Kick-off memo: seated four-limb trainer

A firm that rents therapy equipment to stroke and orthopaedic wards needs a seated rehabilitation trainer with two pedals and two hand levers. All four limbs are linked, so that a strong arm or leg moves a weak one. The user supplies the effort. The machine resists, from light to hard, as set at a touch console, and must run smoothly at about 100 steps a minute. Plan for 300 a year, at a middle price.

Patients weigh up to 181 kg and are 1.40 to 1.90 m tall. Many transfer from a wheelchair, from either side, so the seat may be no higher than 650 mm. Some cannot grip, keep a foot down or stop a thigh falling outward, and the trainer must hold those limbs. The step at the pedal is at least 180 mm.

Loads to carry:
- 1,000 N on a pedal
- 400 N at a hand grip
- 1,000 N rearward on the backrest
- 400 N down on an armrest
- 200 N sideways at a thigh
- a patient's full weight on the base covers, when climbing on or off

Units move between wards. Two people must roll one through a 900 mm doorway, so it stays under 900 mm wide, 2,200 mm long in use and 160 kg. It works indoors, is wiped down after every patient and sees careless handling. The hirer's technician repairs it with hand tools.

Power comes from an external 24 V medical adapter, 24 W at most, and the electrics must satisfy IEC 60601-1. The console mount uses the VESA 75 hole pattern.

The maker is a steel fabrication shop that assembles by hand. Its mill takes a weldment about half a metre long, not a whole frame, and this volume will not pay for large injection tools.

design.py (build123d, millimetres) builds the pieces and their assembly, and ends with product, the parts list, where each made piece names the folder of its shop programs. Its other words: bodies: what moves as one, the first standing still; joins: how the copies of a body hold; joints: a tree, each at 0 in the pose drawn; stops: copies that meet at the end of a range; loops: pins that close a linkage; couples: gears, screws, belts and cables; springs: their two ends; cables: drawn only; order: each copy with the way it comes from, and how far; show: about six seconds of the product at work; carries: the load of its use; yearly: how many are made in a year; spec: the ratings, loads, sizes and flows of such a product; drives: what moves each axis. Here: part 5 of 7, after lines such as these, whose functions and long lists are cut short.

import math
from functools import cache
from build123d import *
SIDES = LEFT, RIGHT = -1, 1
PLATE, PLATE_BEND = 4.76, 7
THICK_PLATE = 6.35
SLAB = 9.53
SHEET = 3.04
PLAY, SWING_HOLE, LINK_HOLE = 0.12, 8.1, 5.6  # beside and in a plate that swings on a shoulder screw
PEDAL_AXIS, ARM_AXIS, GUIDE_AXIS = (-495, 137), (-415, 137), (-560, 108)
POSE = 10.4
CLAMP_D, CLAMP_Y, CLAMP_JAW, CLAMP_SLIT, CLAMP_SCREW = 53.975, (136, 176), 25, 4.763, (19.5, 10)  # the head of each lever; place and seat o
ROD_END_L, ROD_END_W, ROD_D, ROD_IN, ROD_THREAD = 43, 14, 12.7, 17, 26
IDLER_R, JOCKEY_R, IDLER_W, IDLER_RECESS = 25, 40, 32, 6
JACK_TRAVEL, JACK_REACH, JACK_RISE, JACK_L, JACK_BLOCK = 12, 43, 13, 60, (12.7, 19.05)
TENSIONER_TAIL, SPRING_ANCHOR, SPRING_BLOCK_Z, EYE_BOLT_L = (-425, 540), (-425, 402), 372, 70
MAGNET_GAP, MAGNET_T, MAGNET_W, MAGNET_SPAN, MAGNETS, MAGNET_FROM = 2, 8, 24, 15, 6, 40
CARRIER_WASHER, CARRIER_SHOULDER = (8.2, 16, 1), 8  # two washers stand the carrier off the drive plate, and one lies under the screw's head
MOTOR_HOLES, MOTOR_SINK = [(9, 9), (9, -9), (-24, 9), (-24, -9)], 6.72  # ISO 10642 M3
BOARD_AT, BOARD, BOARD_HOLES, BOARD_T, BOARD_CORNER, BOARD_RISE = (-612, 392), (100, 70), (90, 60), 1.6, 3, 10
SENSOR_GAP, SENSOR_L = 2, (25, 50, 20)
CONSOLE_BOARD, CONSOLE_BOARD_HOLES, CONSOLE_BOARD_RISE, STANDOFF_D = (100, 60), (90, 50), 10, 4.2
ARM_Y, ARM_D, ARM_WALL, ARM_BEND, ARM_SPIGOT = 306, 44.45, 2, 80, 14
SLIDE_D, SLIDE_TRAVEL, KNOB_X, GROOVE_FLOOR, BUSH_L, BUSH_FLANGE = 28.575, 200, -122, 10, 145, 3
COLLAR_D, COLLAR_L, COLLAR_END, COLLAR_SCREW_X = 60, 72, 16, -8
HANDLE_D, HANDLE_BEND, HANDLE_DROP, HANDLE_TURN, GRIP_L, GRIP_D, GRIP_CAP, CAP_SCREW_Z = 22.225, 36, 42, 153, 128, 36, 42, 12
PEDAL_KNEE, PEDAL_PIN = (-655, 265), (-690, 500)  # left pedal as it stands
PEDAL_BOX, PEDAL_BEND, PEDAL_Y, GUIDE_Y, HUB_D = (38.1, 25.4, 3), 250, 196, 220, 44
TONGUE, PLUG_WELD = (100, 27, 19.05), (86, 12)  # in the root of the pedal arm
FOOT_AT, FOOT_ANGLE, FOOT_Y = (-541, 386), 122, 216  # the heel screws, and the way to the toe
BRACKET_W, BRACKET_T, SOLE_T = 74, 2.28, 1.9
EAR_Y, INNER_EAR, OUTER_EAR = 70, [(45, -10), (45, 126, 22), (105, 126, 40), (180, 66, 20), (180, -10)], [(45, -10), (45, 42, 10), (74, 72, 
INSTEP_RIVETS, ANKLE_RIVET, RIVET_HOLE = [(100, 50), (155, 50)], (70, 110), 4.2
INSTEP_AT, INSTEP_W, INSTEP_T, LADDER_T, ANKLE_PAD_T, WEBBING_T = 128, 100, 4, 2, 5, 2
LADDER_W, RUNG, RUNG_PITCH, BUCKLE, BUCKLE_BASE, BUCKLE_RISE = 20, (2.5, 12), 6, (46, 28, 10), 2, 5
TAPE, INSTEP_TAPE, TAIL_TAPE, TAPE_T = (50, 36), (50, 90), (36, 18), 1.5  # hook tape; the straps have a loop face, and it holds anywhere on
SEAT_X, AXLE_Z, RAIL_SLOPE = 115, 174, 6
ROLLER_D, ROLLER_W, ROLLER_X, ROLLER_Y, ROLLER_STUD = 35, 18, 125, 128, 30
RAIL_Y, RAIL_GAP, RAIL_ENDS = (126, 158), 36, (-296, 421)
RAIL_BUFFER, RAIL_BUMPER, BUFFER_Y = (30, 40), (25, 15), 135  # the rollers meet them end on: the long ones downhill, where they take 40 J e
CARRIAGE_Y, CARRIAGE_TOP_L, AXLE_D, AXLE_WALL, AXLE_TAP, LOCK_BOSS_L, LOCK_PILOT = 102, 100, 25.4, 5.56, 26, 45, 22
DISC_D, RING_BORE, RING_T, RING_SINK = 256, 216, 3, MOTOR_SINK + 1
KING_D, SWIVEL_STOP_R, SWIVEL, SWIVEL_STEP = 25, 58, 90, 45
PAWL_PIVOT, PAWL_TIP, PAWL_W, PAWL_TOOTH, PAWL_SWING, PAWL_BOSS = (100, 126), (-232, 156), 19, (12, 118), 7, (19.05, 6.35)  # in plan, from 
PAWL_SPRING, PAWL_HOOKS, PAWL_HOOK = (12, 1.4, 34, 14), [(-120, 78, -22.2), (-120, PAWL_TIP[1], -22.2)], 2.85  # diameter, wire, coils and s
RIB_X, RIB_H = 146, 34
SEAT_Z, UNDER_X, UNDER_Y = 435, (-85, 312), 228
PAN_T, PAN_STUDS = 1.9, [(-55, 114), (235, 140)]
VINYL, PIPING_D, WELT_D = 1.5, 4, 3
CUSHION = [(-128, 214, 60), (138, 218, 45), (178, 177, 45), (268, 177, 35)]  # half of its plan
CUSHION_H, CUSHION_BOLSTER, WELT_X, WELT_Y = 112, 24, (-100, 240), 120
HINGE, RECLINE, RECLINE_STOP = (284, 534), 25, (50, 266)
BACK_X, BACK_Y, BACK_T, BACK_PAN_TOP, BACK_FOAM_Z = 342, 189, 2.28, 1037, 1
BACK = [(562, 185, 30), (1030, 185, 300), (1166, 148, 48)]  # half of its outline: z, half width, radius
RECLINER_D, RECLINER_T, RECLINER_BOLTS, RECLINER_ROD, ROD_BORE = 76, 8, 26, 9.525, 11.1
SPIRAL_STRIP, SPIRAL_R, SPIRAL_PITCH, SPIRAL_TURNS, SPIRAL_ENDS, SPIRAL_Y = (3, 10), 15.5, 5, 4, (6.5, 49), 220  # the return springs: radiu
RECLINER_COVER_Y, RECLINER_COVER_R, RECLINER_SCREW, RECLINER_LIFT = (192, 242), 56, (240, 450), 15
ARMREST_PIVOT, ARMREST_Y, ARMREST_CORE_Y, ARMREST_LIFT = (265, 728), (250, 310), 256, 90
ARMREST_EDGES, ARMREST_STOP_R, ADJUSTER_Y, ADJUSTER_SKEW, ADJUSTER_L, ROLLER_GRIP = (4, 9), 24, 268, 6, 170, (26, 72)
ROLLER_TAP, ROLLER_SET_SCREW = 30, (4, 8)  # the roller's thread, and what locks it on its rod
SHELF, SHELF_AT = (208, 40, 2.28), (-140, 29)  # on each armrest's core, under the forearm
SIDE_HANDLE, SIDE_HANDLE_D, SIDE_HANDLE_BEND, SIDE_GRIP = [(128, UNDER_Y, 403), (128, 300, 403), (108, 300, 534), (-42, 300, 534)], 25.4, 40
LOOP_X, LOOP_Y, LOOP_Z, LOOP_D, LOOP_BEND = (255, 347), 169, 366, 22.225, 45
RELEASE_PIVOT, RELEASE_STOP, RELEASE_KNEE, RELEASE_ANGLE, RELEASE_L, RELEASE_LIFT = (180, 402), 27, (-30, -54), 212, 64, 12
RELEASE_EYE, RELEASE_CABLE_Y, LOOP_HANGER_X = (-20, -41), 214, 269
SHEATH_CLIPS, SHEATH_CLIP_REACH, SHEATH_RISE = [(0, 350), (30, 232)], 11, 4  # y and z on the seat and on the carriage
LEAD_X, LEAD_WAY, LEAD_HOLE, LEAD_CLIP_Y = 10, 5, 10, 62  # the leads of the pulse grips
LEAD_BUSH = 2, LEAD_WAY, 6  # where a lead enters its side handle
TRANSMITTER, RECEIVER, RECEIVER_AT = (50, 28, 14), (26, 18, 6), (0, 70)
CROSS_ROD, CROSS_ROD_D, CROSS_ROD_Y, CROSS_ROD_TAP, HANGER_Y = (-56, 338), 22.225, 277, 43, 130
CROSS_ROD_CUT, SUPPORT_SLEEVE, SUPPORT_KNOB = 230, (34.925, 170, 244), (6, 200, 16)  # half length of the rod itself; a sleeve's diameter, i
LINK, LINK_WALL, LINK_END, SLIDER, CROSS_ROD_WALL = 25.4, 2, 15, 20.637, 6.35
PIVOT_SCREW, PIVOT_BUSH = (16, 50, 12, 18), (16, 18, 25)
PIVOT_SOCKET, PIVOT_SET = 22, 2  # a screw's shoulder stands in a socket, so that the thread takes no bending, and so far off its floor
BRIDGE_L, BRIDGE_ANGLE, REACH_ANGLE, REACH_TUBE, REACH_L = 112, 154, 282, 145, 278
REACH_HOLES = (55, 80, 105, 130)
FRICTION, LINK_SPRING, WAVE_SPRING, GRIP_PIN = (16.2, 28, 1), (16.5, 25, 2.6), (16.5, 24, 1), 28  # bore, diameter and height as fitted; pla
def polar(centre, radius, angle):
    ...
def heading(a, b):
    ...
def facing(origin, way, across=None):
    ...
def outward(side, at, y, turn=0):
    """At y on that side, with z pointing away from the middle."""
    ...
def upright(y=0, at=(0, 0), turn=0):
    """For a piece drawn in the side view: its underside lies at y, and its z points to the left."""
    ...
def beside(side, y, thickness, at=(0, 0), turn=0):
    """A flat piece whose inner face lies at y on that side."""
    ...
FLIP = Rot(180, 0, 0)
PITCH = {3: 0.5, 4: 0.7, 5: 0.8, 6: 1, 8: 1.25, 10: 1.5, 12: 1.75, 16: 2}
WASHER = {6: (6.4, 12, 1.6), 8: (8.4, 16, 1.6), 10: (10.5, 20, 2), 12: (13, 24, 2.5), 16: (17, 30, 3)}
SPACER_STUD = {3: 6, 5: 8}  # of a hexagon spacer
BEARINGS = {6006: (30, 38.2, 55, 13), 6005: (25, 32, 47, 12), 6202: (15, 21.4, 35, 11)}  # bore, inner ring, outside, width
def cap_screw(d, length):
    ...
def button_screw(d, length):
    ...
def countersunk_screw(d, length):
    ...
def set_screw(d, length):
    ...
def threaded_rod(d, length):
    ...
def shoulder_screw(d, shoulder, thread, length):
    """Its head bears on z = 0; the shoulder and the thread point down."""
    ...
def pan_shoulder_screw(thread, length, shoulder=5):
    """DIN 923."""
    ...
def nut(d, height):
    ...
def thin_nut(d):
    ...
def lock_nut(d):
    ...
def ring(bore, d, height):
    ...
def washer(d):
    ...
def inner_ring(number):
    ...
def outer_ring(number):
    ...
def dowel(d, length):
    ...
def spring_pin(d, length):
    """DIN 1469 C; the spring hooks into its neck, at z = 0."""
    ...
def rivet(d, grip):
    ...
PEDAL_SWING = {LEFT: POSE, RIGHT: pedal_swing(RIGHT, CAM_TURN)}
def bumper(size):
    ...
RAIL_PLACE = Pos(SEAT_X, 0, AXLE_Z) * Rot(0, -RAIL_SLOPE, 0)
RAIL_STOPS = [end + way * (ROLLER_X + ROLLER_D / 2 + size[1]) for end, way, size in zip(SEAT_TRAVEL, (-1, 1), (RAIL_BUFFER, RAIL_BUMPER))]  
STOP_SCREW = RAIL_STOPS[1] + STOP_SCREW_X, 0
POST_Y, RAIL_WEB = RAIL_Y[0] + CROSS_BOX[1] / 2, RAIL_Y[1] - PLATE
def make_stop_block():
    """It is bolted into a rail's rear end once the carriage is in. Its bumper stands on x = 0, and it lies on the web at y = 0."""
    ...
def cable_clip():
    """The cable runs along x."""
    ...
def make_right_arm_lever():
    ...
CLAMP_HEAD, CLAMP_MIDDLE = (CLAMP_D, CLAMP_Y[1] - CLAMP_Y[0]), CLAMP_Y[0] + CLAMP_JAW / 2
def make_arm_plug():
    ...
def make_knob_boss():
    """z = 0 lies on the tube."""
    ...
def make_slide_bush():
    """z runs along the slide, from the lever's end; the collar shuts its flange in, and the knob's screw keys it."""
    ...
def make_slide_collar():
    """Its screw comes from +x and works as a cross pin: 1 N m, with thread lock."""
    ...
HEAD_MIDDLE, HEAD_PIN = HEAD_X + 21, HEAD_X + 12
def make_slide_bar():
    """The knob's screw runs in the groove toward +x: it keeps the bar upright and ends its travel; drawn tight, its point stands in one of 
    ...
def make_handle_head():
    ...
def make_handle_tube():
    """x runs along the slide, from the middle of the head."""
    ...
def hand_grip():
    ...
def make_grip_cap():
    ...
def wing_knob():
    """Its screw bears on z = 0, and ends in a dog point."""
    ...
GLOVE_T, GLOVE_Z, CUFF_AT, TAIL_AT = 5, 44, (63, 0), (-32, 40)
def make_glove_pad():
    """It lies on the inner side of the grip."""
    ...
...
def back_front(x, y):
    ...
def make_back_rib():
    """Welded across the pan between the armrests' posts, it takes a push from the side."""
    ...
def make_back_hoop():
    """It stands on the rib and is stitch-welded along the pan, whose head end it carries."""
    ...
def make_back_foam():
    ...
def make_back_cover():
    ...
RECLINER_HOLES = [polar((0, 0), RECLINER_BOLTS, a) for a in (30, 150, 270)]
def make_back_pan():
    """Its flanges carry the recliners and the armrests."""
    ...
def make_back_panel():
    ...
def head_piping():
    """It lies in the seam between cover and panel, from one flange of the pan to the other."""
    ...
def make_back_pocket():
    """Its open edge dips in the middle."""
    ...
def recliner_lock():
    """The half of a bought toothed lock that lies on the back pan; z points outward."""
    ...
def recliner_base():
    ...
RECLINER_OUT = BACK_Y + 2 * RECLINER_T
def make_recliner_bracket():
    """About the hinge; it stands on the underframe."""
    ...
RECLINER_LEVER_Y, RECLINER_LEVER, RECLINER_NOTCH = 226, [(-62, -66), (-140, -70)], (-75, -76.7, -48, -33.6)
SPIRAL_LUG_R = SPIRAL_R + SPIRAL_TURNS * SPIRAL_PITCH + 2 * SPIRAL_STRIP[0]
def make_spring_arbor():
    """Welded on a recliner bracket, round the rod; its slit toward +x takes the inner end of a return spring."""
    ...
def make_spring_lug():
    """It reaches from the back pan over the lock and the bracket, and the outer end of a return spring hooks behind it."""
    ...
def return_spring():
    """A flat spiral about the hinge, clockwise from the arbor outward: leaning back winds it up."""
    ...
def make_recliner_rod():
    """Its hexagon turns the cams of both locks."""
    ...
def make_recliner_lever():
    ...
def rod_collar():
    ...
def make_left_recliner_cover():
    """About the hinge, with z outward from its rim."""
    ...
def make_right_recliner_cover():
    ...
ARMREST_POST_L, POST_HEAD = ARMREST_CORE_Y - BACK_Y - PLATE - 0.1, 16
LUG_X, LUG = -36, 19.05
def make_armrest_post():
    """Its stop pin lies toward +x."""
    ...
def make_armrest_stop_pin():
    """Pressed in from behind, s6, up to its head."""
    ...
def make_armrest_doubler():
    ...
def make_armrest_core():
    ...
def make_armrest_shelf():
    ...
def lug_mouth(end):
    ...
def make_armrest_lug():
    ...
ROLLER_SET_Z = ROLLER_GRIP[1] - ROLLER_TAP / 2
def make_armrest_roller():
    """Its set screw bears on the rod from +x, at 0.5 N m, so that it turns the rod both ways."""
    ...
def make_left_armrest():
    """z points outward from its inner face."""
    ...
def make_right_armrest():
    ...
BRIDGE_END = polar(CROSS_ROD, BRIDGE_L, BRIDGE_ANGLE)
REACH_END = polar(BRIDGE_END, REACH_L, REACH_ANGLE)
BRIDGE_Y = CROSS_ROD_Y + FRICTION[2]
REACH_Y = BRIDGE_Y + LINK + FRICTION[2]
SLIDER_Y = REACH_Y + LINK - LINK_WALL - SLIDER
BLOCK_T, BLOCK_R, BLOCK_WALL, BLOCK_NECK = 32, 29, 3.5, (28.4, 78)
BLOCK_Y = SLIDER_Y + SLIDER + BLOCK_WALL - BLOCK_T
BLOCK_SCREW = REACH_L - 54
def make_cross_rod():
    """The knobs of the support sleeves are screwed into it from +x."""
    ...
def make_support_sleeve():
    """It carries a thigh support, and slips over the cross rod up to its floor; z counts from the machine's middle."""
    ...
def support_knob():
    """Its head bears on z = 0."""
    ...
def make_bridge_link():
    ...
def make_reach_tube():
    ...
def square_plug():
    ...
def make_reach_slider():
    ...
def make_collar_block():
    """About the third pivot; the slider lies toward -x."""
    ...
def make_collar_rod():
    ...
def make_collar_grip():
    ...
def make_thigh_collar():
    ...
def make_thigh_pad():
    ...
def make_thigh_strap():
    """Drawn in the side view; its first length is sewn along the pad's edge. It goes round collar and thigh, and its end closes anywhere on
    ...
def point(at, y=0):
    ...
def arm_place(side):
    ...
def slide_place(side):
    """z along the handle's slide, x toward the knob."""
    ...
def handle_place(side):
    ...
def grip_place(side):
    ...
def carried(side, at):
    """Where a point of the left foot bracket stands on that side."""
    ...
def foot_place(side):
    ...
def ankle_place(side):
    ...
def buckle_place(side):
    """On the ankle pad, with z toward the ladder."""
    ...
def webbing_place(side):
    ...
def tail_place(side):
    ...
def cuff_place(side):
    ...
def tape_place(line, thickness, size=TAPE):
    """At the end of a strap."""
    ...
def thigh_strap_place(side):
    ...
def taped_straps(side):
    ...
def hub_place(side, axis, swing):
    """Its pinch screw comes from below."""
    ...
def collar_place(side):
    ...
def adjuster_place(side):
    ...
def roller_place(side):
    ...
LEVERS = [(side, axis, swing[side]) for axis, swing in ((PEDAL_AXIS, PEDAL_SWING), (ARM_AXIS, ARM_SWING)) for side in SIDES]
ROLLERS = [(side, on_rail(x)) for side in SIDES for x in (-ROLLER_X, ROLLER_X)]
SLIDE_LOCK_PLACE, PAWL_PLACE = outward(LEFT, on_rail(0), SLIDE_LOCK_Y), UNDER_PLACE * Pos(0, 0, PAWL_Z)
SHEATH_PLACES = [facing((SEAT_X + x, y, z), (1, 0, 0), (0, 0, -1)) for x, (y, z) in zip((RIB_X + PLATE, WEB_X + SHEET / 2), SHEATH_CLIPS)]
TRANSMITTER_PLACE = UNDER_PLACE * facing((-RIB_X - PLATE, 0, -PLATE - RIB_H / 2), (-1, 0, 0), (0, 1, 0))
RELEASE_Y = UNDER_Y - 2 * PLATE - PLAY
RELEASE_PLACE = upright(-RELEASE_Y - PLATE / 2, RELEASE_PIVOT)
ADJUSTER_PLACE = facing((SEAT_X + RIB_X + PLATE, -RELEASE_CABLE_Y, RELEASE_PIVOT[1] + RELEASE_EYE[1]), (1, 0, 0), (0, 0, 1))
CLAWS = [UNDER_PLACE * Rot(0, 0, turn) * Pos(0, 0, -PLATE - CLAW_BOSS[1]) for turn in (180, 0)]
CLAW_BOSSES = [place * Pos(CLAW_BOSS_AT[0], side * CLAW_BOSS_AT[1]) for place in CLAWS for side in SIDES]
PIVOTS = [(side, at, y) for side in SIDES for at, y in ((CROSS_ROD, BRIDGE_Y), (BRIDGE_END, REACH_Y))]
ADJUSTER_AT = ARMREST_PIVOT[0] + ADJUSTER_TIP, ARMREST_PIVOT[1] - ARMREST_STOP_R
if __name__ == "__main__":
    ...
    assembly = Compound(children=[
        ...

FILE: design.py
        arm_place(RIGHT) * make_right_arm_lever(),  # Right arm lever-1
        *[hub_place(*lever) * make_arm_plug() for lever in LEVERS[2:]],  # Arm plug
        *[hub_place(*lever) * facing((*CLAMP_SCREW, CLAMP_MIDDLE), (0, 1, 0)) * cap_screw(8, 25) for lever in LEVERS],  # Hub pinch screw
        *[slide_place(side) * facing((ARM_D / 2, 0, KNOB_X), (1, 0, 0)) * make_knob_boss() for side in SIDES],  # Knob boss
        *[slide_place(side) * facing((GROOVE_FLOOR, 0, KNOB_X), (1, 0, 0), (0, 0, 1)) * wing_knob() for side in SIDES],  # Wing knob
        *[slide_place(side) * make_slide_bush() for side in SIDES],  # Slide bush
        *[slide_place(side) * Rot(0, 0, side * 90) * make_slide_collar() for side in SIDES],  # Slide collar
        *[slide_place(side) * outward(side, (0, COLLAR_SCREW_X), COLLAR_D / 2) * button_screw(4, 10) for side in SIDES],  # Slide collar screw
        *[slide_place(side) * make_slide_bar() for side in SIDES],  # Slide bar
        *[slide_place(side) * make_handle_head() for side in SIDES],  # Handle head
        *[slide_place(side) * facing((0, -20, HEAD_PIN), (0, 1, 0)) * dowel(6, 40) for side in SIDES],  # Head pin
        *[handle_place(side) * make_handle_tube() for side in SIDES],  # Handle tube
        *[grip_place(side) * hand_grip() for side in SIDES],  # Hand grip
        *[grip_place(side) * Pos(0, 0, GRIP_L) * make_grip_cap() for side in SIDES],  # Grip cap
        *[grip_place(side) * outward(LEFT, (0, GRIP_L + CAP_SCREW_Z), HANDLE_D / 2 + 6) * set_screw(5, 6) for side in SIDES],  # Cap set screw
        *[grip_place(side) * beside(-side, GRIP_D / 2, GLOVE_T) * make_glove_pad() for side in SIDES],  # Glove pad
        *[grip_place(side) * Pos(0, 0, GLOVE_Z) * make_glove_band() for side in SIDES],  # Glove band
        *[cuff_place(side) * make_wrist_cuff() for side in SIDES],  # Wrist cuff
        tail_place(LEFT) * make_left_glove_tail(),  # Left glove tail-1
        tail_place(RIGHT) * make_right_glove_tail(),  # Right glove tail-1
        *[tail_place(side) * tape_place(TAILS[side], WEBBING_T, TAIL_TAPE) * hook_tape(TAIL_TAPE) for side in SIDES],  # Tail tape

        *[hub_place(*lever) * make_pedal_hub() for lever in LEVERS[:2]],  # Pedal hub
        *[outward(side, PEDAL_AXIS, HUB_END - HUB_CAP[1]) * make_hub_cap() for side in SIDES],  # Hub cap
        *[upright(side * PEDAL_Y, PEDAL_AXIS, PEDAL_SWING[side] - POSE) * make_pedal_arm() for side in SIDES],  # Pedal arm
        *[upright(side * PEDAL_Y + TONGUE[2] / 2, PEDAL_AXIS, PEDAL_SWING[side] - POSE + PEDAL_ROOT) * make_pedal_tongue() for side in SIDES],  # Pedal tongue
        *[outward(side, carried(side, PEDAL_PIN), FOOT_Y) * make_pedal_pin_hub() for side in SIDES],  # Pedal pin hub
        *[outward(side, carried(side, PEDAL_PIN), FOOT_Y + y) * outer_ring(6202) for side in SIDES for y in (-PIN_HUB_L / 2, PIN_HUB_L / 2 - BEARINGS[6202][3])],  # Pedal bearing outer ring
        *[outward(side, carried(side, PEDAL_PIN), FOOT_Y + y) * inner_ring(6202) for side in SIDES for y in (-PIN_HUB_L / 2, PIN_HUB_L / 2 - BEARINGS[6202][3])],  # Pedal bearing inner ring
        *[outward(side, carried(side, PEDAL_PIN), FOOT_Y) * make_pedal_pin_sleeve() for side in SIDES],  # Pedal pin sleeve
        *[outward(side, carried(side, PEDAL_PIN), FOOT_Y + y) * ring(15.1, 21, SHIM_T) for side in SIDES for y in (-PIN_HUB_L / 2 - SHIM_T, PIN_HUB_L / 2)],  # Pedal shim
        *[outward(side, carried(side, PEDAL_PIN), FOOT_Y + BRACKET_W / 2) * make_pedal_pin() for side in SIDES],  # Pedal pin
        *[outward(-side, carried(side, PEDAL_PIN), BRACKET_W / 2 - FOOT_Y) * washer(12) for side in SIDES],  # Pedal pin washer
        *[outward(-side, carried(side, PEDAL_PIN), BRACKET_W / 2 + WASHER[12][2] - FOOT_Y) * lock_nut(12) for side in SIDES],  # Pedal pin nut
        *[outward(side, GUIDE_AXIS, GUIDE_Y + ROD_END_W / 2) * cap_screw(10, 30) for side in SIDES],  # Guide screw
        *[outward(-side, carried(side, GUIDE_PIN), BRACKET_T - BRACKET_W / 2 - FOOT_Y) * make_link_spacer() for side in SIDES],  # Link spacer
        *[outward(side, carried(side, GUIDE_PIN), BRACKET_T - BRACKET_W / 2 + FOOT_Y) * make_link_nut() for side in SIDES],  # Link nut
        *[outward(side, carried(side, GUIDE_PIN), FOOT_Y + BRACKET_W / 2) * button_screw(10, 50) for side in SIDES],  # Guide pin
        *[outward(-side, carried(side, GUIDE_PIN), BRACKET_W / 2 - FOOT_Y) * button_screw(10, 16) for side in SIDES],  # Cheek screw
        *[foot_place(side) * Pos(0, 0, SOLE_Z - BRACKET_T) * make_foot_sole() for side in SIDES],  # Foot sole
        *[foot_place(side) * beside(edge, BRACKET_W / 2 - BRACKET_T, BRACKET_T) * make_foot_cheek() for side in SIDES for edge in SIDES],  # Foot cheek
        foot_place(LEFT) * make_left_ankle_plate(),  # Left ankle plate-1
        foot_place(RIGHT) * make_right_ankle_plate(),  # Right ankle plate-1
        *[foot_place(side) * make_foot_tray() for side in SIDES],  # Foot tray
        *[foot_place(side) * Pos(at) * button_screw(5, 16) for side in SIDES for at in FOOT_SCREW_PLACES],  # Tray screw
        *[foot_place(side) * Pos(*at, SOLE_Z - BRACKET_T) * FLIP * lock_nut(5) for side in SIDES for at in FOOT_SCREW_PLACES],  # Tray nut
        *[foot_place(side) * facing((INSTEP_AT, 0, 0), (1, 0, 0), (0, 1, 0)) * make_instep_strap() for side in SIDES],  # Instep strap
        *[foot_place(side) * facing((INSTEP_AT, 0, 0), (1, 0, 0), (0, 1, 0)) * make_instep_flap() for side in SIDES],  # Instep flap
        *[foot_place(side) * Pos(INSTEP_AT, 0, INSTEP_LAP) * Rot(0, 0, 90) * hook_tape(INSTEP_TAPE) for side in SIDES],  # Instep tape
        *[foot_place(side) * outward(ear, at, EAR_Y + SOLE_T) * rivet(4, SOLE_T + INSTEP_T) for side in SIDES for ear in SIDES for at in INSTEP_RIVETS],  # Instep rivet
        ankle_place(LEFT) * make_left_ankle_strap(),  # Left ankle strap-1
        ankle_place(RIGHT) * make_right_ankle_strap(),  # Right ankle strap-1
        *[foot_place(side) * outward(side, ANKLE_RIVET, EAR_Y + SOLE_T) * rivet(4, SOLE_T + LADDER_T) for side in SIDES],  # Ankle rivet
        *[buckle_place(side) * Pos(0, 0, -ANKLE_PAD_T) * make_ankle_pad() for side in SIDES],  # Ankle pad
        *[buckle_place(side) * ratchet_buckle() for side in SIDES],  # Ratchet buckle
        *[buckle_place(side) * Pos(x, 0, BUCKLE_BASE) * rivet(4, ANKLE_PAD_T + BUCKLE_BASE) for side in SIDES for x in PAD_RIVETS],  # Pad rivet
        webbing_place(LEFT) * make_left_ankle_webbing(),  # Left ankle webbing-1
        webbing_place(RIGHT) * make_right_ankle_webbing(),  # Right ankle webbing-1

        *[RAIL_PLACE * facing((RAIL_STOPS[0], side * BUFFER_Y, 0), (1, 0, 0)) * bumper(RAIL_BUFFER) for side in SIDES],  # Rail buffer
        *[RAIL_PLACE * Pos(RAIL_STOPS[1], side * RAIL_WEB, 0) * Rot(90 - side * 90, 0, 0) * make_stop_block() for side in SIDES],  # Stop block
        *[RAIL_PLACE * facing((RAIL_STOPS[1], side * BUFFER_Y, 0), (-1, 0, 0)) * bumper(RAIL_BUMPER) for side in SIDES],  # Rail bumper
        *[RAIL_PLACE * outward(side, STOP_SCREW, RAIL_Y[1]) * cap_screw(10, 20) for side in SIDES],  # Stop block screw
        *[beside(side, SLIDE_LOCK_Y, PLATE) * make_carriage_side() for side in SIDES],  # Carriage side
        *[facing((SEAT_X + x - SHEET / 2, 0, sum(WEB_Z) / 2), (1, 0, 0), (0, 1, 0)) * make_carriage_web() for x in (-WEB_X, WEB_X)],  # Carriage web
        Pos(SEAT_X, 0, DISC_Z) * make_swivel_disc(),  # Swivel disc-1
        Pos(SEAT_X, 0, DISC_Z + SLAB) * make_swivel_ring(),  # Swivel ring-1
        *[Pos(SEAT_X + x, y, DISC_Z + SLAB + RING_T - 0.5) * countersunk_screw(3, 10) for x, y in RING_SCREWS],  # Ring screw
        *[upright(0, at) * make_carriage_axle() for _, at in ROLLERS[:2]],  # Carriage axle
        outward(LEFT, on_rail(0), CARRIAGE_Y) * make_lock_boss(),  # Lock boss-1
        *[RAIL_PLACE * Rot(0, turn, 0) * Pos(0, LEFT * CARRIAGE_Y, -SHEET / 2) * make_lock_gusset() for turn in (180, 0)],  # Lock gusset
        *[outward(side, at, STUD_Y) * track_roller() for side, at in ROLLERS],  # Track roller
        *[outward(side, at, STUD_Y) * track_roller_stud() for side, at in ROLLERS],  # Track roller stud
        *[outward(side, at, AXLE_Y) * thin_nut(16) for side, at in ROLLERS],  # Roller lock nut
        SLIDE_LOCK_PLACE * plunger_body(SLIDE_LOCK[0], PLUNGER_CAP),  # Slide lock-1
        SLIDE_LOCK_PLACE * plunger_pin(SLIDE_LOCK[1]),  # Slide lock pin-1
        UNDER_PLACE * make_underframe(),  # Underframe-1
        UNDER_PLACE * facing((-RIB_X - PLATE, 0, -PLATE), (1, 0, 0), (0, 1, 0)) * make_front_rib(),  # Front rib-1
        UNDER_PLACE * facing((RIB_X, 0, -PLATE), (1, 0, 0), (0, 1, 0)) * make_rear_rib(),  # Rear rib-1
        *[place * make_claw_boss() for place in CLAW_BOSSES],  # Claw boss
        *[place * Pos(0, 0, -PLATE) * make_swivel_claw() for place in CLAWS],  # Swivel claw
        *[place * Pos(0, 0, -PLATE) * FLIP * cap_screw(8, 16) for place in CLAW_BOSSES],  # Claw screw
        UNDER_PLACE * make_king_pin(),  # King pin-1
        UNDER_PLACE * Pos(0, 0, -KING_L) * make_swivel_washer(),  # Swivel washer-1
        UNDER_PLACE * Pos(0, 0, -KING_L) * FLIP * washer(16),  # King washer-1
        UNDER_PLACE * Pos(0, 0, -KING_L - WASHER[16][2]) * FLIP * lock_nut(16),  # King nut-1
        UNDER_PLACE * Pos(-SWIVEL_STOP_R, 0, 0) * FLIP * dowel(10, 16),  # Swivel stop pin-1
        UNDER_PLACE * Pos(*PAWL_PIVOT, -PLATE - PAWL_BOSS[1]) * make_pawl_boss(),  # Pawl boss-1
        PAWL_PLACE * Pos(0, 0, -PLATE / 2) * make_swivel_pawl(),  # Swivel pawl-1
        PAWL_PLACE * Pos(*PAWL_PIVOT, -PLATE / 2 - PLAY) * FLIP * pan_shoulder_screw(8, 11),  # Pawl screw-1
        PAWL_PLACE * Pos(PAWL_TIP) * Rot(0, 0, 180) * make_release_grip(),  # Pawl grip-1
        UNDER_PLACE * Pos(PAWL_HOOKS[0]) * spring_pin(6, 25),  # Anchor pin-1
        UNDER_PLACE * Pos(PAWL_HOOKS[1]) * spring_pin(6, 16),  # Pawl spring pin-1
        UNDER_PLACE * facing(PAWL_HOOKS[0], (0, 1, 0), (1, 0, 0)) * Pos(0, 0, -PAWL_HOOK) * make_pawl_spring(),  # Pawl spring-1
        beside(LEFT, RELEASE_Y, PLATE, RELEASE_PIVOT) * make_release_lever(),  # Release lever-1
        RELEASE_PLACE * Pos(*RELEASE_TIP, -RELEASE_JOGGLE) * Rot(0, 0, RELEASE_ANGLE) * make_release_grip(),  # Release grip-1
        ADJUSTER_PLACE * cable_adjuster(),  # Cable adjuster-1
        ADJUSTER_PLACE * thin_nut(8),  # Adjuster lock nut-1
        *[place * sheath_clip() for place in SHEATH_PLACES],  # Sheath clip
        *[place * Pos(0, SHEATH_CLIP_REACH, 1.6) * button_screw(5, 10) for place in SHEATH_PLACES],  # Sheath clip screw
        outward(LEFT, RELEASE_PIVOT, UNDER_Y + PLAY) * pan_shoulder_screw(6, 9),  # Release screw-1
        outward(RIGHT, RELEASE_PIVOT, -RELEASE_Y) * thin_nut(6),  # Release lock nut-1
        outward(LEFT, RELEASE_PIN, UNDER_Y) * button_screw(5, 10),  # Release stop screw-1
        Pos() * make_left_side_handle(),  # Left side handle-1
        Pos() * make_right_side_handle(),  # Right side handle-1
        *[facing(side_handle_path(side)[-1], (1, 0, 0), (0, 1, 0)) * side_grip() for side in SIDES],  # Side grip
        *[Pos(lead_hole(side)[0]) * Pos(0, 0, -LEAD_BUSH[2] / 2) * ring(*LEAD_BUSH) for side in SIDES],  # Lead bush
        *[facing(side_handle_path(side)[-1], (1, 0, 0), (0, 1, 0)) * Pos(0, 0, 6) * make_grip_plate() for side in SIDES],  # Grip plate
        *[facing(side_handle_path(side)[-1], (-1, 0, 0)) * tube_plug(SIDE_HANDLE_D, SIDE_GRIP[0] - 2, 4) for side in SIDES],  # Grip plug
        *[outward(side, SIDE_HANDLE[0][::2], UNDER_Y - PLATE) * lead_grommet() for side in SIDES],  # Lead grommet
        *[TRANSMITTER_PLACE * Pos(side * LEAD_CLIP_Y, 0) * cable_clip() for side in SIDES],  # Lead clip
        TRANSMITTER_PLACE * module(TRANSMITTER),  # Pulse transmitter-1
        *[facing((LOOP_HANGER_X, side * LOOP_Y, LOOP_Z), (1, 0, 0), (0, 1, 0)) * make_loop_hanger() for side in SIDES],  # Loop hanger
        Pos(0, 0, LOOP_Z) * make_rear_loop(),  # Rear loop-1
        *[facing((LOOP_X[0], side * LOOP_Y, LOOP_Z), (-1, 0, 0)) * tube_plug(LOOP_D, LOOP_D, 3) for side in SIDES],  # Loop plug
        *[beside(side, HANGER_Y, SLAB, CROSS_ROD) * make_rod_hanger() for side in SIDES],  # Rod hanger
        *[Pos(x, side * y, z - 10) * FLIP * set_screw(6, 10) for x, y, z in ((LOOP_HANGER_X + SLAB / 2, LOOP_Y, LOOP_Z - LOOP_D / 2), (CROSS_ROD[0], HANGER_Y + SLAB / 2, CROSS_ROD[1] - CROSS_ROD_D / 2)) for side in SIDES],  # Hanger set screw
        Pos(0, 0, SEAT_Z) * make_seat_pan(),  # Seat pan-1
        Pos(0, 0, SEAT_Z) * make_cushion_foam(),  # Cushion foam-1
        Pos(0, 0, SEAT_Z) * make_cushion_cover(),  # Cushion cover-1
        Pos(0, 0, SEAT_Z) * piping(CUSHION, cushion_top),  # Cushion piping-1
        *[Pos(0, side * WELT_Y, SEAT_Z) * cushion_welt() for side in SIDES],  # Cushion welt
        *[Pos(x, side * y, SEAT_Z + PAN_T) * FLIP * ring(0, 6, 16) for x, y in PAN_STUDS for side in SIDES],  # Pan stud
        *[Pos(x, side * y, SEAT_Z - PLATE) * FLIP * lock_nut(6) for x, y in PAN_STUDS for side in SIDES],  # Pan nut

        *[beside(side, RECLINER_OUT, PLATE, HINGE) * make_recliner_bracket() for side in SIDES],  # Recliner bracket
        *[outward(side, HINGE, RECLINER_OUT + PLATE, 90) * make_spring_arbor() for side in SIDES],  # Spring arbor
        *[Pos(HINGE[0], side * BACK_Y, HINGE[1] + SPIRAL_LUG_R) * Rot(0, 0, side * 90) * make_spring_lug() for side in SIDES],  # Spring lug
        *[upright(side * SPIRAL_Y, HINGE) * return_spring() for side in SIDES],  # Return spring
        *[outward(side, HINGE, BACK_Y, 90 + side * 90) * recliner_base() for side in SIDES],  # Recliner base
        *[outward(side, HINGE, BACK_Y, 90 + side * 90) * recliner_lock() for side in SIDES],  # Recliner lock
        *[outward(side, (HINGE[0] + x, HINGE[1] + z), RECLINER_OUT + PLATE) * button_screw(8, 12) for side in SIDES for x, z in RECLINER_HOLES],  # Recliner base screw
        *[outward(-side, (HINGE[0] + x, HINGE[1] + z), BACK_T - BACK_Y) * button_screw(8, 10) for side in SIDES for x, z in RECLINER_HOLES],  # Recliner lock screw
        outward(RIGHT, HINGE, 0) * make_recliner_rod(),  # Recliner rod-1
        beside(LEFT, RECLINER_LEVER_Y, PLATE, HINGE) * make_recliner_lever(),  # Recliner lever-1
        upright(-RECLINER_LEVER_Y - PLATE / 2, HINGE) * Pos(RECLINER_LEVER[1]) * Rot(0, 0, heading(*RECLINER_LEVER)) * make_release_grip(),  # Recliner grip-1
        outward(RIGHT, HINGE, RECLINER_LEVER_Y, 180) * rod_collar(),  # Rod collar-1
        Pos(HINGE[0], RECLINER_LEVER_Y + 5, HINGE[1] + RECLINER_ROD / 2 + 6) * set_screw(5, 6),  # Collar set screw-1
        *[outward(side, polar(HINGE, *RECLINE_STOP), RECLINER_OUT + PLATE) * cap_screw(12, 25) for side in SIDES],  # Recline stop screw
        *[outward(-side, polar(HINGE, *RECLINE_STOP), -RECLINER_OUT) * nut(12, 10.8) for side in SIDES],  # Recline stop nut
        upright(-RECLINER_COVER_Y[0], HINGE) * make_left_recliner_cover(),  # Left recliner cover-1
        upright(RECLINER_COVER_Y[0], HINGE) * make_right_recliner_cover(),  # Right recliner cover-1
        *[outward(side, RECLINER_SCREW, RECLINER_COVER_Y[1]) * button_screw(5, 40) for side in SIDES],  # Recliner cover screw

        BACK_PLACE * make_back_pan(),  # Back pan-1
        facing((BACK_X - BACK_FOAM_Z, 0, ARMREST_PIVOT[1] - SHEET / 2), (0, 0, 1), (-1, 0, 0)) * make_back_rib(),  # Back rib-1
        BACK_PLACE * make_back_hoop(),  # Back hoop-1
        BACK_PLACE * make_back_foam(),  # Back foam-1
        BACK_PLACE * make_back_cover(),  # Back cover-1
        BACK_PLACE * piping(BACK, back_front),  # Back piping-1
        BACK_PLACE * head_piping(),  # Head piping-1
        BACK_PLACE * Pos(0, 0, BACK_FOAM_Z - BACK_T - VINYL) * make_back_panel(),  # Back panel-1
        BACK_PLACE * Pos(0, 0, BACK_FOAM_Z - BACK_T - 3 * VINYL) * make_back_pocket(),  # Back pocket-1
        *[beside(side, BACK_Y, PLATE, ARMREST_PIVOT) * make_armrest_doubler() for side in SIDES],  # Armrest doubler
        *[outward(side, ARMREST_PIVOT, BACK_Y + PLATE, -90) * make_armrest_post() for side in SIDES],  # Armrest post
        *[outward(side, polar(ARMREST_PIVOT, ARMREST_STOP_R, -90), BACK_Y + PLATE + ARMREST_POST_L - POST_HEAD) * make_armrest_stop_pin() for side in SIDES],  # Armrest stop pin
        *[beside(side, ARMREST_CORE_Y, THICK_PLATE, ARMREST_PIVOT) * make_armrest_core() for side in SIDES],  # Armrest core
        *[Pos(point(ARMREST_PIVOT)) * Pos(point(SHELF_AT, side * (ARMREST_CORE_Y + THICK_PLATE + SHELF[1] / 2))) * make_armrest_shelf() for side in SIDES],  # Armrest shelf
        *[outward(side, ARMREST_PIVOT, ARMREST_CORE_Y + THICK_PLATE + 0.05) * washer(12) for side in SIDES],  # Armrest washer
        *[outward(side, ARMREST_PIVOT, BACK_Y + PLATE + ARMREST_POST_L + 9) * ring(12.1, 18, 1) for side in SIDES],  # Armrest shim
        *[outward(side, ARMREST_PIVOT, BACK_Y + PLATE + ARMREST_POST_L + 10) * shoulder_screw(12, 10, 10, 16) for side in SIDES],  # Armrest screw
        *[outward(side, (ARMREST_PIVOT[0] + LUG_X, ADJUSTER_AT[1]), ARMREST_CORE_Y + THICK_PLATE) * make_armrest_lug() for side in SIDES],  # Armrest lug
        *[adjuster_place(side) * threaded_rod(8, ADJUSTER_L) for side in SIDES],  # Adjuster rod
        *[roller_place(side) * make_armrest_roller() for side in SIDES],  # Armrest roller
        *[roller_place(side) * facing((4 + ROLLER_SET_SCREW[1], 0, ROLLER_SET_Z), (1, 0, 0)) * set_screw(*ROLLER_SET_SCREW) for side in SIDES],  # Roller set screw
        upright(-ARMREST_Y[0], ARMREST_PIVOT) * make_left_armrest(),  # Left armrest-1
        upright(ARMREST_Y[0], ARMREST_PIVOT) * make_right_armrest(),  # Right armrest-1

        outward(RIGHT, CROSS_ROD, -CROSS_ROD_CUT, -90) * make_cross_rod(),  # Cross rod-1
        *[outward(side, CROSS_ROD, 0, -90) * make_support_sleeve() for side in SIDES],  # Support sleeve
        *[outward(side, CROSS_ROD, 0, -90) * facing((SUPPORT_KNOB[2], 0, SUPPORT_KNOB[1]), (1, 0, 0)) * support_knob() for side in SIDES],  # Support knob
        *[outward(side, CROSS_ROD, BRIDGE_Y, BRIDGE_ANGLE) * make_bridge_link() for side in SIDES],  # Bridge link
        *[outward(side, BRIDGE_END, REACH_Y, REACH_ANGLE) * make_reach_tube() for side in SIDES],  # Reach tube
        *[outward(side, BRIDGE_END, REACH_Y, REACH_ANGLE) * facing((-LINK_END, 0, LINK / 2), (-1, 0, 0), (0, 1, 0)) * square_plug() for side in SIDES],  # Reach plug
        *[outward(side, at, y + rise) * ring(*FRICTION) for side, at, y in PIVOTS for rise in (-FRICTION[2], LINK)],  # Friction washer
        *[outward(side, at, y + LINK + FRICTION[2]) * ring(*LINK_SPRING) for side, at, y in PIVOTS],  # Link spring
        *[outward(side, at, y - FRICTION[2] - PIVOT_SOCKET + PIVOT_SET + PIVOT_SCREW[1]) * shoulder_screw(*PIVOT_SCREW) for side, at, y in PIVOTS],  # Stabiliser screw
        *[outward(side, at, y + (LINK - PIVOT_BUSH[2]) / 2) * ring(*PIVOT_BUSH) for side, at, y in PIVOTS],  # Link bush
        *[outward(-side, BRIDGE_END, -BRIDGE_Y) * nut(12, 10.8) for side in SIDES],  # Stabiliser nut
        *[outward(side, BRIDGE_END, SLIDER_Y, REACH_ANGLE) * make_reach_slider() for side in SIDES],  # Reach slider
        *[outward(side, polar(BRIDGE_END, x, REACH_ANGLE), y) * button_screw(5, 16) for side in SIDES for x, y in ((REACH_HOLES[2], REACH_Y + LINK), (BLOCK_SCREW, BLOCK_Y + BLOCK_T))],  # Slider screw
        *[outward(side, REACH_END, BLOCK_Y, REACH_ANGLE) * make_collar_block() for side in SIDES],  # Collar block
        *[outward(side, REACH_END, BLOCK_Y) * make_collar_rod() for side in SIDES],  # Collar rod
        *[outward(side, REACH_END, BLOCK_Y + BLOCK_T) * ring(*WAVE_SPRING) for side in SIDES],  # Collar spring
        *[outward(side, REACH_END, BLOCK_Y + BLOCK_T + WAVE_SPRING[2]) * make_collar_grip() for side in SIDES],  # Collar grip
        *[outward(side, REACH_END, BLOCK_Y + BLOCK_T + WAVE_SPRING[2]) * facing((-12, 0, GRIP_PIN), (1, 0, 0)) * dowel(4, 24) for side in SIDES],  # Grip pin
        *[collar_place(side) * make_thigh_collar() for side in SIDES],  # Thigh collar
        *[collar_place(side) * make_thigh_pad() for side in SIDES],  # Thigh pad
        *[thigh_strap_place(side) * make_thigh_strap() for side in SIDES],  # Thigh strap
        *[place * tape_place(*line) * hook_tape() for side in SIDES for place, *line in taped_straps(side)],  # Hook tape
    ])

# ---------------------------------------------------------------- The product
# Where a piece stands on both sides, the left copies come first.

WORD = {LEFT: "left", RIGHT: "right"}
UP, DOWN, FRONT, REAR, ACROSS = [0, 0, 1], [0, 0, -1], [-1, 0, 0], [1, 0, 0], [0, -1, 0]
STEEL, STRONG_STEEL, TURNING_STEEL, ALUMINIUM, STAINLESS = "mild steel S235", "structural steel S355", "free-cutting steel 11SMnPb30", "aluminium 6061-T6", "stainless steel 304"
WHITE, BLACK, ZINC = "#f1efe8 paint", "black paint", "zinc steel"


def copies(name, *numbers):
    return [f"{name}-{k}" for k in numbers]


def every(name, count):
    return copies(name, *range(1, count + 1))


def sided(side, name, count=1):
    return every(name, 2 * count)[count * (side == RIGHT):][:count]


def one(side, name):
    return sided(side, name)[0]


def own(side, name):
    return f"{WORD[side].title()} {name}-1"


def each(side, *names):
    return [one(side, name) for name in names]


def thread(d, start, end, male=True, pitch=None, at=(0, 0)):
    return {"male": male, "d": d, "pitch": pitch or PITCH[d], "from": [*at, start], "to": [*at, end]}


def bought(name, material, finish, grams, *threads):
    return {"bought": name, "material": material, "finish": finish, "grams": grams, **({"threads": list(threads)} if threads else {})}


def spacer(d, length):
    return bought(f"hexagon spacer M{d} x {length}, male and female", STEEL, ZINC, round(0.015 * d * d * length), thread(d, 0, -SPACER_STUD[d]), thread(d, length, length - min(length - 1.5, 10), False))


def shoulder(standard, d, length, size, tail, extra=""):
    return bought(f"shoulder screw {standard} {d} x {length} M{size}{extra}", "alloy steel 42CrMo4", "steel", round(0.0062 * d * d * (length + d + tail / 2)), thread(size, -length, -length - tail))


ON_RAIL = ["Front strip tab", "Rear strip tab", "Front strip prop", "Middle strip prop", "Rear strip prop", "Deck wedge"]
FRAME = ["Main tube", "Front cross tube", "Middle cross tube", "Rear cross tube", "Tail cross tube", "Plate bridge", "Lever plate", "Wheel plate", "Drive plate", "Saddle", "Lever housing", "Guide stub", "Bumper bar", "Tie bar", "Upper tie bar",
         "Post plate", "Jack block", "Spring block", "Nose post", "Tower post", "Saddle post", "Strip post", "Deck post",
         "Front rail post", "Rear rail post", "Rail", "Rail end", *ON_RAIL, "Front side tab", "Rear side tab", "First tail tab", "Second tail tab", "Floor spine", "Floor post"]
MADE = [
    (STRONG_STEEL, BLACK, [*FRAME, "Carriage side", "Carriage web", "Carriage axle", "Lock boss", "Lock gusset", "Swivel disc", "Handle head", "Left ankle plate", "Right ankle plate",
                           "Back pan", "Back rib", "Back hoop", "Spring lug", "Armrest doubler", "Armrest post", "Armrest core", "Armrest shelf", "Armrest lug"]),
    (STRONG_STEEL, WHITE, ["Left arm lever", "Right arm lever", "Arm plug", "Knob boss", "Pedal hub", "Pedal tongue", "Pedal arm", "Pedal pin hub", "Foot sole", "Foot cheek", "Post", "Post flange", "Post collar", "Console bracket",
                           "Underframe", "Front rib", "Rear rib", "Claw boss", "Pawl boss", "King pin", "Rod hanger", "Loop hanger", "Recliner bracket", "Spring arbor"]),
    (STRONG_STEEL, ZINC, ["Pedal crank", "Notched pedal crank", "Short arm crank", "Arm crank", "Coupler", "Swivel claw", "Swivel pawl"]),
    (STEEL, WHITE, ["Left side handle", "Right side handle"]),
    (STEEL, BLACK, ["Handle tube", "Rear loop", "Recliner lever", "Recliner rod", "Thigh collar", "Collar rod"]),
    (STEEL, ZINC, ["Tensioner arm", "Tensioner boss", "Magnet carrier", "Magnet shoe", "Motor crank", "Magnet link", "Release lever"]),
    (TURNING_STEEL, ZINC, ["Cam link", "Cam axle", "Cam sleeve", "Cam spacer", "Clutch pulley", "Clutch sleeve", "Flywheel sleeve", "Idler sleeve", "Pedal pin sleeve", "Link spacer", "Link nut", "Support sleeve"]),
    (TURNING_STEEL, WHITE, ["Guide link"]),
    ("alloy steel 42CrMo4", ZINC, ["Lever shaft", "Coupler pin", "Armrest stop pin"]),  # from quenched and tempered bar
    ("steel C45", ZINC, ["Flywheel shaft", "Idler axle", "Pedal pin"]),
    ("bearing steel 100Cr6", "steel", ["Clutch shaft"]),
    ("spring steel", "blackened steel", ["Tensioner spring", "Pawl spring"]),
    ("cast iron", "cast iron", ["Flywheel"]),
    ("aluminium A356", "aluminium", ["Cam", "Large pulley"]),
    (ALUMINIUM, "aluminium", ["Eddy ring", "Bearing cap", "Deck bar", "Strip bar", "Stop block", "Slide bar", "Grip cap", "Cross rod", "Bridge link", "Reach tube", "Reach slider"]),
    ("aluminium 5052-H32", "aluminium", ["Slot floor", "Seat pan"]),
    (STAINLESS, "chrome", ["Grip plate"]),
    ("ABS", "#f1efe8 plastic", ["Left tower shell", "Right tower shell", "Left nose shell", "Right nose shell", "Hub shell", "Left side shell", "Right side shell", "Rear shell", "Console front", "Console back", "Console boss"]),
    ("ABS", "#17479e plastic", ["Left trim", "Right trim", "Left strip", "Right strip", "Lid"]),
    ("ABS", "black plastic", ["Foot tray", "Hub cap", "Nose guard", "Slide collar", "Left recliner cover", "Right recliner cover"]),
    ("PA6-GF30", "black plastic", ["Collar block"]),
    ("PETG", "#8d8f93 plastic", ["Release grip"]),
    ("acetal (POM)", "black plastic", ["Slide bush", "Swivel ring", "Swivel washer", "Collar grip"]),
    ("acetal (POM)", "#f09a2a plastic", ["Armrest roller"]),
    ("foam", "#19191b plastic", ["Cushion foam", "Back foam", "Left armrest", "Right armrest"]),
    ("leather", "#19191b plastic", ["Cushion cover", "Back cover", "Back panel", "Back pocket"]),
    ("fabric", "black fabric", ["Glove pad", "Ankle pad", "Thigh pad", "Glove band", "Wrist cuff", "Left glove tail", "Right glove tail", "Instep strap", "Instep flap", "Left ankle webbing", "Right ankle webbing", "Thigh strap"]),
    ("PP", "#c9cacc plastic", ["Left ankle strap", "Right ankle strap"]),
    ("FR4", "green", ["Lower board", "Console board"]),
]
STANDARD = {
    "ISO4762 M10x35": ["Link screw"], "ISO4762 M10x30": ["Guide screw"], "ISO4762 M10x20": ["Axle screw", "Stop block screw"], "ISO4762 M12x25": ["Recline stop screw"], "ISO4762 M8x16": ["Post screw", "Claw screw"], "ISO4762 M5x12": ["Bearing cap screw"],
    "ISO4762 M10x45": ["Crank pinch screw"], "ISO4762 M8x25": ["Hub pinch screw"], "ISO4762 M8x20": ["Lap screw"], f"ISO4026 M8x{JACK_L}": ["Jack screw"], "ISO4762 M6x16": ["Top screw"],
    "ISO7380 M10x50": ["Guide pin"], "ISO7380 M10x16": ["Cheek screw"], "ISO7380 M10x35": ["Tensioner idler screw"], "ISO7380 M8x12": ["Recliner base screw"], "ISO7380 M8x10": ["Recliner lock screw"],
    "ISO7380 M5x40": ["Recliner cover screw"], "ISO7380 M5x16": ["Slider screw", "Tray screw"], "ISO7380 M4x10": ["Slide collar screw"], "ISO7380 M4x8": ["Console mount screw"], "ISO7380 M3x6": ["Board screw"],
    "ISO7380 M5x10": ["Front cover screw", "Tower back screw", "Base cover screw", "Strip screw", "Floor screw", "Guard screw", "Release stop screw", "Sheath clip screw"],
    "ISO10642 M4x12": ["Eddy ring screw"], "ISO10642 M3x10": ["Motor screw", "Ring screw"], "TAPPING 3.5x13": ["Console case screw"], f"ROD M8x{ADJUSTER_L}": ["Adjuster rod"],
    "ISO4026 M6x10": ["Hanger set screw"], "ISO4026 M5x6": ["Collar set screw", "Cap set screw"], "ISO4026 M4x8": ["Roller set screw"], "ISO4026 M3x6": ["Motor crank set screw"],
    "ISO4032 M12": ["Recline stop nut", "Stabiliser nut"], "ISO4032 M8": ["Lap nut"], "ISO4035 M10": ["Rod lock nut", "Tensioner lock nut", "Wheel lock nut"], "ISO4035 M8": ["Adjuster lock nut", "Jack lock nut"],
    "ISO4035 M16x1.5": ["Roller lock nut"], "ISO4035 M8x1": ["Sensor lock nut", "Socket nut"], "ISO4035 M6": ["Pivot lock nut", "Release lock nut", "Spring lock nut"],
    "ISO7040 M16": ["King nut"], "ISO7040 M12": ["Pedal pin nut"], "ISO7040 M6": ["Pan nut"], "ISO7040 M5": ["Tray nut"],
    "ISO7089 M16": ["King washer"], "ISO7089 M12": ["Wheel washer", "Pedal pin washer", "Armrest washer"], "ISO7089 M10": ["Link washer", "Tensioner washer"], "ISO7089 M8": ["Lap washer"],
    "DIN6799 12": ["Coupler clip"],
    "ISO2338 6x40": ["Head pin"], "ISO2338 4x24": ["Grip pin"], "ISO2338 10x16": ["Swivel stop pin"], "ISO2338 8x16": ["Lap pin"],
    f"RIVET 4x{SOLE_T + INSTEP_T:g}": ["Instep rivet"], f"RIVET 4x{SOLE_T + LADDER_T:g}": ["Ankle rivet"], f"RIVET 4x{ANKLE_PAD_T + BUCKLE_BASE}": ["Pad rivet"], "STUD M6x16": ["Pan stud"], f"STANDOFF M3x{CONSOLE_BOARD_RISE}": ["Board standoff"],
    "MAGNET 6x3": ["Cam magnet", "Flywheel magnet", "Home magnet"], "JACK 5.5x2.1": ["Supply socket"], "SWITCH rocker": ["Power switch"],
    **{f"BEARING {number}": [f"{use} bearing {half} ring" for use in uses for half in ("outer", "inner")] for number, uses in ((6005, ["Cam", "Spindle"]), (6202, ["Pedal"]))},
}
MOTOR, IDLER, ROLLER, ROD_END = "worm gear motor JGY-370, 24 V 0.6 A, 6 rpm, with encoder", "idler pulley 50 x 30 on ball bearings", "track roller 35 x 18 with side glide and M16 x 1.5 stud", "rod end ISO 12240-4 K, M10 female"
SNAKE_PULLEY, JOCKEY_PULLEY = (f"aluminium idler pulley {2 * radius} x 30 on two ball bearings 6904-2RS, bore 20" for radius in (IDLER_R, JOCKEY_R))
UNITS = {
    "Rivet nut": bought("rivet nut M10", STEEL, ZINC, 9, thread(10, -1.5, 17, False)),
    "Leveller": bought("levelling foot 48 mm, M10 x 30", "PA6", "black plastic", 45, thread(10, 14, 44)),
    "Transport wheel": bought("wheel 63 x 22, plain bore 12", "PA6", "black plastic", 70),
    "Wheel axle": shoulder("ISO 7379", 12, 25, 10, 16),
    "Tensioner axle": shoulder("ISO 7379", 12, 25, 10, 16),
    "Pivot screw": shoulder("DIN 923", 8, CARRIER_SHOULDER, 6, 9),
    "Carrier washer": bought("plastic washer 8.2 x 16 x 1", "PA6", "#f1efe8 plastic", 0.2),
    "Magnet link screw": shoulder("DIN 923", 5.5, 5, 4, 6),
    "Release screw": shoulder("DIN 923", 8, 5, 6, 9),
    "Pawl screw": shoulder("DIN 923", 10, 5, 8, 11),
    "Armrest screw": shoulder("ISO 7379", 12, 10, 10, 16),
    "Stabiliser screw": shoulder("ISO 7379", *PIVOT_SCREW, ", with locking patch DIN 267-28"),
    "Crank bumper": bought("polyurethane bumper 30 x 12, 95 Shore A, stud M8", "rubber", "black rubber", 18, thread(8, 0, -10)),
    "Rail buffer": bought("polyurethane bumper 30 x 40, 90 Shore A, stud M8", "rubber", "black rubber", 48, thread(8, 0, -10)),
    "Rail bumper": bought("polyurethane bumper 25 x 15, 90 Shore A, stud M8", "rubber", "black rubber", 16, thread(8, 0, -10)),
    "Housing circlip": {**bought("circlip DIN 472 55 x 2", "spring steel", "blackened steel", 8), "flexible": True},
    "Spring pin": bought("grooved pin with neck DIN 1469 C 8 x 30", STEEL, ZINC, 11),
    "Pawl spring pin": bought("grooved pin with neck DIN 1469 C 6 x 16", STEEL, ZINC, 3),
    "Anchor pin": bought("grooved pin with neck DIN 1469 C 6 x 25", STEEL, ZINC, 5),
    "Spring eye bolt": bought(f"eye bolt DIN 444 LB M6 x {EYE_BOLT_L}", STEEL, ZINC, 18, thread(6, -12, -EYE_BOLT_L)),
    **{f"Lever bearing {half} ring": bought("ball bearing 6006-2RS C3, 30 x 55 x 13", "bearing steel 100Cr6", "steel", grams) for half, grams in (("outer", 75), ("inner", 42))},
    "Coupler bush": bought("PTFE-lined steel bush ISO 3547, 16 x 18 x 12, 140 MPa", STEEL, "steel", 5),
    "Rod end": bought(ROD_END, STEEL, "blackened steel", 60, {"male": False, "d": 10, "pitch": 1.5, "from": [ROD_END_L, 0, 0], "to": [ROD_END_L - 21, 0, 0]}),
    "Rod end ball": bought(ROD_END, "bearing steel 100Cr6", "steel", 16),
    "Axle washer": bought("washer ISO 7093 M10", STEEL, ZINC, 12),
    "Friction washer": bought("plastic thrust washer 16.2 x 28 x 1", "PA6", "#f1efe8 plastic", 0.5),
    "Link spring": bought("nested wave spring washer 16.5 x 25, 4.6 free, 280 N at 2.6, solid at 1", "stainless spring steel 301", "stainless steel", 2),
    "Link bush": bought("PTFE-lined steel bush ISO 3547, 16 x 18 x 25, 140 MPa", STEEL, "steel", 10),
    "Collar spring": bought("wave spring washer 16.5 x 24, 2.4 free, 130 N at 1", "spring steel", "blackened steel", 1),
    "Clutch washer": bought("shim ring DIN 988 30 x 42 x 1", "spring steel", "steel", 5),
    "Armrest shim": bought("shim ring DIN 988 12 x 18 x 1", "spring steel", "steel", 1),
    "Pedal shim": bought("shim ring DIN 988 15 x 21 x 1.5", "spring steel", "steel", 2),
    "Roller clutch": bought("drawn-cup roller clutch and bearing HFL3030, 90 N m, stamped face to the same side in both pulleys", "bearing steel 100Cr6", "steel", 51),
    "Key": bought("parallel key DIN 6885 A 8 x 7 x 22", "steel C45", "steel", 9),
    "Tensioner roller": bought(IDLER, "PA6-GF30", "black plastic", 70),
    "Tensioner core": bought(IDLER, "bearing steel 100Cr6", "steel", 45),
    "Idler roller": bought(SNAKE_PULLEY, ALUMINIUM, "aluminium", 125),
    "Idler core": bought(SNAKE_PULLEY, "bearing steel 100Cr6", "steel", 45),
    "Jockey roller": bought(JOCKEY_PULLEY, ALUMINIUM, "aluminium", 210),
    "Jockey core": bought(JOCKEY_PULLEY, "bearing steel 100Cr6", "steel", 45),
    "Left belt": bought("ribbed belt 8 DPK 1810, ribbed on both sides, aramid cord", "rubber", "black rubber", 300),
    "Right belt": bought("ribbed belt 8 PK 1180, aramid cord", "rubber", "black rubber", 180),
    "Brake belt": bought("ribbed belt 8 PJ 876", "rubber", "black rubber", 70),
    **{name: bought(f"neodymium arc magnet N35H, 120 C, 27 x 24 x 8, {pole} pole inside", STEEL, "nickel", 40) for name, pole in (("Brake magnet", "north"), ("South brake magnet", "south"))},
    "Gear motor": bought(MOTOR, "zinc", "zinc", 150, *[thread(3, 0, 7, False, at=at) for at in MOTOR_HOLES]),
    "Gear motor output": bought(MOTOR, "steel C45", "steel", 20),
    "Speed sensor": bought("Hall sensor M8 x 25, 5 V 10 mA", "brass C360", "nickel", 12, thread(8, 0, SENSOR_L[0], pitch=1)),
    "Stroke sensor": bought("Hall sensor M8 x 50, 5 V 10 mA", "brass C360", "nickel", 18, thread(8, 0, SENSOR_L[1], pitch=1)),
    "Home sensor": bought("Hall sensor M8 x 20, unipolar, switched by a south pole only, 5 V 10 mA", "brass C360", "nickel", 10, thread(8, 0, SENSOR_L[2], pitch=1)),
    "Grommet": bought("grommet 14 x 20 x 4.8", "rubber", "black rubber", 2),
    **{name: bought("self-adhesive cable clip 19 x 19", "PA6", "#f1efe8 plastic", 1) for name in ("Cable clip", "Lead clip")},
    "Board spacer": spacer(3, BOARD_RISE),
    "Tie spacer": spacer(5, 10),
    "Display": bought("8 inch serial touch display, 800 x 600, 5 V 3 W", "glass", "#23262b plastic", 330),
    "Wing knob": bought("wing knob 68 mm, M10 x 35 with dog point", "PA6-GF30", "black plastic", 55, thread(10, 0, 32)),
    "Support knob": bought("knurled knob 20 mm, M6 x 12", "PA6-GF30", "black plastic", 10, thread(6, 0, -12)),
    "Hand grip": bought("foam grip 22 x 36 x 128", "foam", "black rubber", 18),
    "Side grip": bought("rubber grip 25 x 33 x 102", "rubber", "black rubber", 40),
    "Grip plug": bought("ribbed tube plug 25.4", "LDPE", "black plastic", 5),
    "Loop plug": bought("ribbed tube plug 22.2", "LDPE", "black plastic", 4),
    "Reach plug": bought("ribbed square tube plug 25.4", "LDPE", "#c9cacc plastic", 3),
    "Track roller": bought(ROLLER, "bearing steel 100Cr6", "steel", 85),
    "Track roller stud": bought(ROLLER, "bearing steel 100Cr6", "steel", 75, thread(16, 0, -ROLLER_STUD, pitch=1.5)),
    "Slide lock": bought("spring index plunger M16 x 1.5 for a Bowden cable, 10 mm pin", STEEL, ZINC, 110, thread(16, 0, SLIDE_LOCK[0], pitch=1.5)),
    "Slide lock pin": bought("spring index plunger M16 x 1.5 for a Bowden cable, 10 mm pin", "steel C45", "blackened steel", 50),
    "Ratchet buckle": bought("ratchet buckle clip for a 20 mm ladder strap", ALUMINIUM, "aluminium", 22),
    "Hook tape": bought("hook tape 50 x 36", "fabric", "black fabric", 1),
    "Tail tape": bought("hook tape 36 x 18", "fabric", "black fabric", 0.5),
    "Instep tape": bought("hook tape 50 x 90", "fabric", "black fabric", 2),
    "Cushion piping": bought("vinyl piping cord 4", "leather", "#19191b plastic", 16),
    "Cushion welt": bought("vinyl piping cord 3", "leather", "#19191b plastic", 2),
    "Back piping": bought("vinyl piping cord 4, 1920 long", "leather", "#19191b plastic", 20),
    "Head piping": bought("vinyl piping cord 4, 510 long", "leather", "#19191b plastic", 6),
    "Sheath clip": bought("cushioned P-clip DIN 3016, 5 x 12", STEEL, ZINC, 4),
    "Lead bush": bought("rubber cable sleeve 2 x 5 x 6", "rubber", "black rubber", 0.2),
    "Lead grommet": bought("grommet 6 x 10 x 4.8", "rubber", "black rubber", 1),
    "Pulse transmitter": bought("hand pulse amplifier and 2.4 GHz transmitter, with its own 3 V cell", "ABS", "black plastic", 22),
    "Pulse receiver": bought("pulse receiver module 2.4 GHz, 5 V 15 mA, one pulse a beat", "ABS", "black plastic", 4),
    "Cable adjuster": bought("Bowden cable adjuster M8 x 25", "brass C360", "nickel", 10, thread(8, -12, 13)),
    "Return spring": bought("flat spiral spring for seat recliners, strip 10 x 3, 0.11 N m a degree, wound up 110 degrees to 12 N m", "spring steel", "blackened steel", 175),
    "Rod collar": bought("set collar DIN 705 A 11", STEEL, "blackened steel", 17, {"male": False, "d": 5, "pitch": PITCH[5], "from": [0, 10, 5], "to": [0, 5.5, 5]}),
    **{f"Recliner {half}": bought("round toothed seat recliner with sprung cam, 1500 N m", "alloy steel 42CrMo4", "blackened steel", 230, *[thread(8, z, z + RECLINER_T - 0.05, False, at=at) for at in RECLINER_HOLES])
       for half, z in (("lock", 0), ("base", RECLINER_T + 0.05))},
}
PIECES = {
    **{name: {"folder": name.lower().replace(" ", "_"), "material": material, "finish": finish} for material, finish, names in MADE for name in names},
    **{name: {"bought": size, **({"finish": ZINC} if size.startswith("ISO7380") else {})} for size, names in STANDARD.items() for name in names},
    **UNITS,
}
PIECES |= {name: {**PIECES["Release grip"], "finish": "black plastic"} for name in ("Pawl grip", "Recliner grip")}
PIECES["Armrest roller"]["threads"] = [thread(8, ROLLER_GRIP[1], ROLLER_GRIP[1] - ROLLER_TAP, False)]
PIECES["Armrest lug"]["threads"] = [{"male": False, "d": 8, "pitch": PITCH[8], "from": list(lug_mouth(-1)), "to": list(lug_mouth(1))}]

# ---- What moves as one

CRANKS = ["Pedal crank-1", "Notched pedal crank-1", "Short arm crank-1", "Arm crank-1"]
IDLER_BODIES = {"rear idler": "Idler roller-1", "front idler": "Idler roller-2", "jockey": "Jockey roller-1", "tensioner idler": "Tensioner roller-1"}
BRAKE_MAGNETS = [*every("Brake magnet", MAGNETS // 2), *every("South brake magnet", MAGNETS // 2)]
BODIES = {
    "frame": ["Main tube-1"],
    "cam": ["Cam-1", "Cam magnet-1", *every("Cam bearing outer ring", 2), *copies("Rod end ball", 2, 4), *copies("Link washer", 2, 3, 5, 6), *copies("Link screw", 2, 4)],
    "clutch shaft": ["Clutch shaft-1", "Large pulley-1", "Key-1", "Clutch washer-1", "Clutch sleeve-1", *copies("Spindle bearing inner ring", 1, 2)],
    "flywheel": ["Flywheel shaft-1", "Flywheel-1", "Eddy ring-1", *every("Eddy ring screw", 4), "Flywheel magnet-1", "Key-2", "Flywheel sleeve-1", *copies("Spindle bearing inner ring", 3, 4)],
    **{name: [roller] for name, roller in IDLER_BODIES.items()},
    "tensioner": ["Tensioner arm-1", "Tensioner boss-1", "Tensioner core-1", "Tensioner washer-1", "Tensioner idler screw-1", "Spring pin-1"],
    "motor crank": ["Gear motor output-1", "Motor crank-1", "Motor crank set screw-1", "Magnet link screw-1"],
    "magnet link": ["Magnet link-1"],
    "magnet carrier": ["Magnet carrier-1", "Magnet shoe-1", *BRAKE_MAGNETS, "Home magnet-1", "Magnet link screw-2"],
    "carriage": [*every("Carriage side", 2), *every("Carriage web", 2), "Swivel disc-1", "Swivel ring-1", *every("Ring screw", 3), *every("Carriage axle", 2), "Lock boss-1", *every("Track roller stud", 4), *every("Roller lock nut", 4),
                 *every("Lock gusset", 2), "Slide lock-1", "Sheath clip-2", "Sheath clip screw-2"],
    **{f"roller {k}": [f"Track roller-{k}"] for k in range(1, 5)},
    "slide lock": ["Slide lock pin-1"],
    "swivel lock": ["Swivel pawl-1", "Pawl grip-1", "Pawl spring pin-1"],
    "seat": ["Underframe-1", "King pin-1", "Swivel washer-1", "King washer-1", "King nut-1", "Swivel stop pin-1", "Release stop screw-1", "Cable adjuster-1", "Adjuster lock nut-1", "Rear loop-1", "Cross rod-1", *every("Support sleeve", 2), *every("Support knob", 2), "Seat pan-1", "Cushion foam-1", "Cushion cover-1", "Cushion piping-1",
             "Front rib-1", "Rear rib-1", *every("Claw boss", 4), *every("Swivel claw", 2), *every("Claw screw", 4), "Pawl boss-1", "Pawl screw-1", "Anchor pin-1", "Pawl spring-1",
             "Sheath clip-1", "Sheath clip screw-1", "Pulse transmitter-1", *every("Lead grommet", 2), *every("Lead clip", 2),
             *every("Cushion welt", 2), *every("Hanger set screw", 4), *every("Pan stud", 4), *every("Pan nut", 4), *every("Recliner base screw", 6), *copies("Stabiliser screw", 1, 3), *copies("Link spring", 1, 3), *copies("Friction washer", 1, 2, 5, 6),
             *[own(side, name) for side in SIDES for name in ("side handle", "recliner cover")],
             *[copy for side in SIDES for copy in each(side, "Side grip", "Lead bush", "Grip plate", "Grip plug", "Loop plug", "Loop hanger", "Rod hanger", "Recliner bracket", "Spring arbor", "Return spring", "Recliner base", "Recliner cover screw", "Recline stop screw", "Recline stop nut")]],
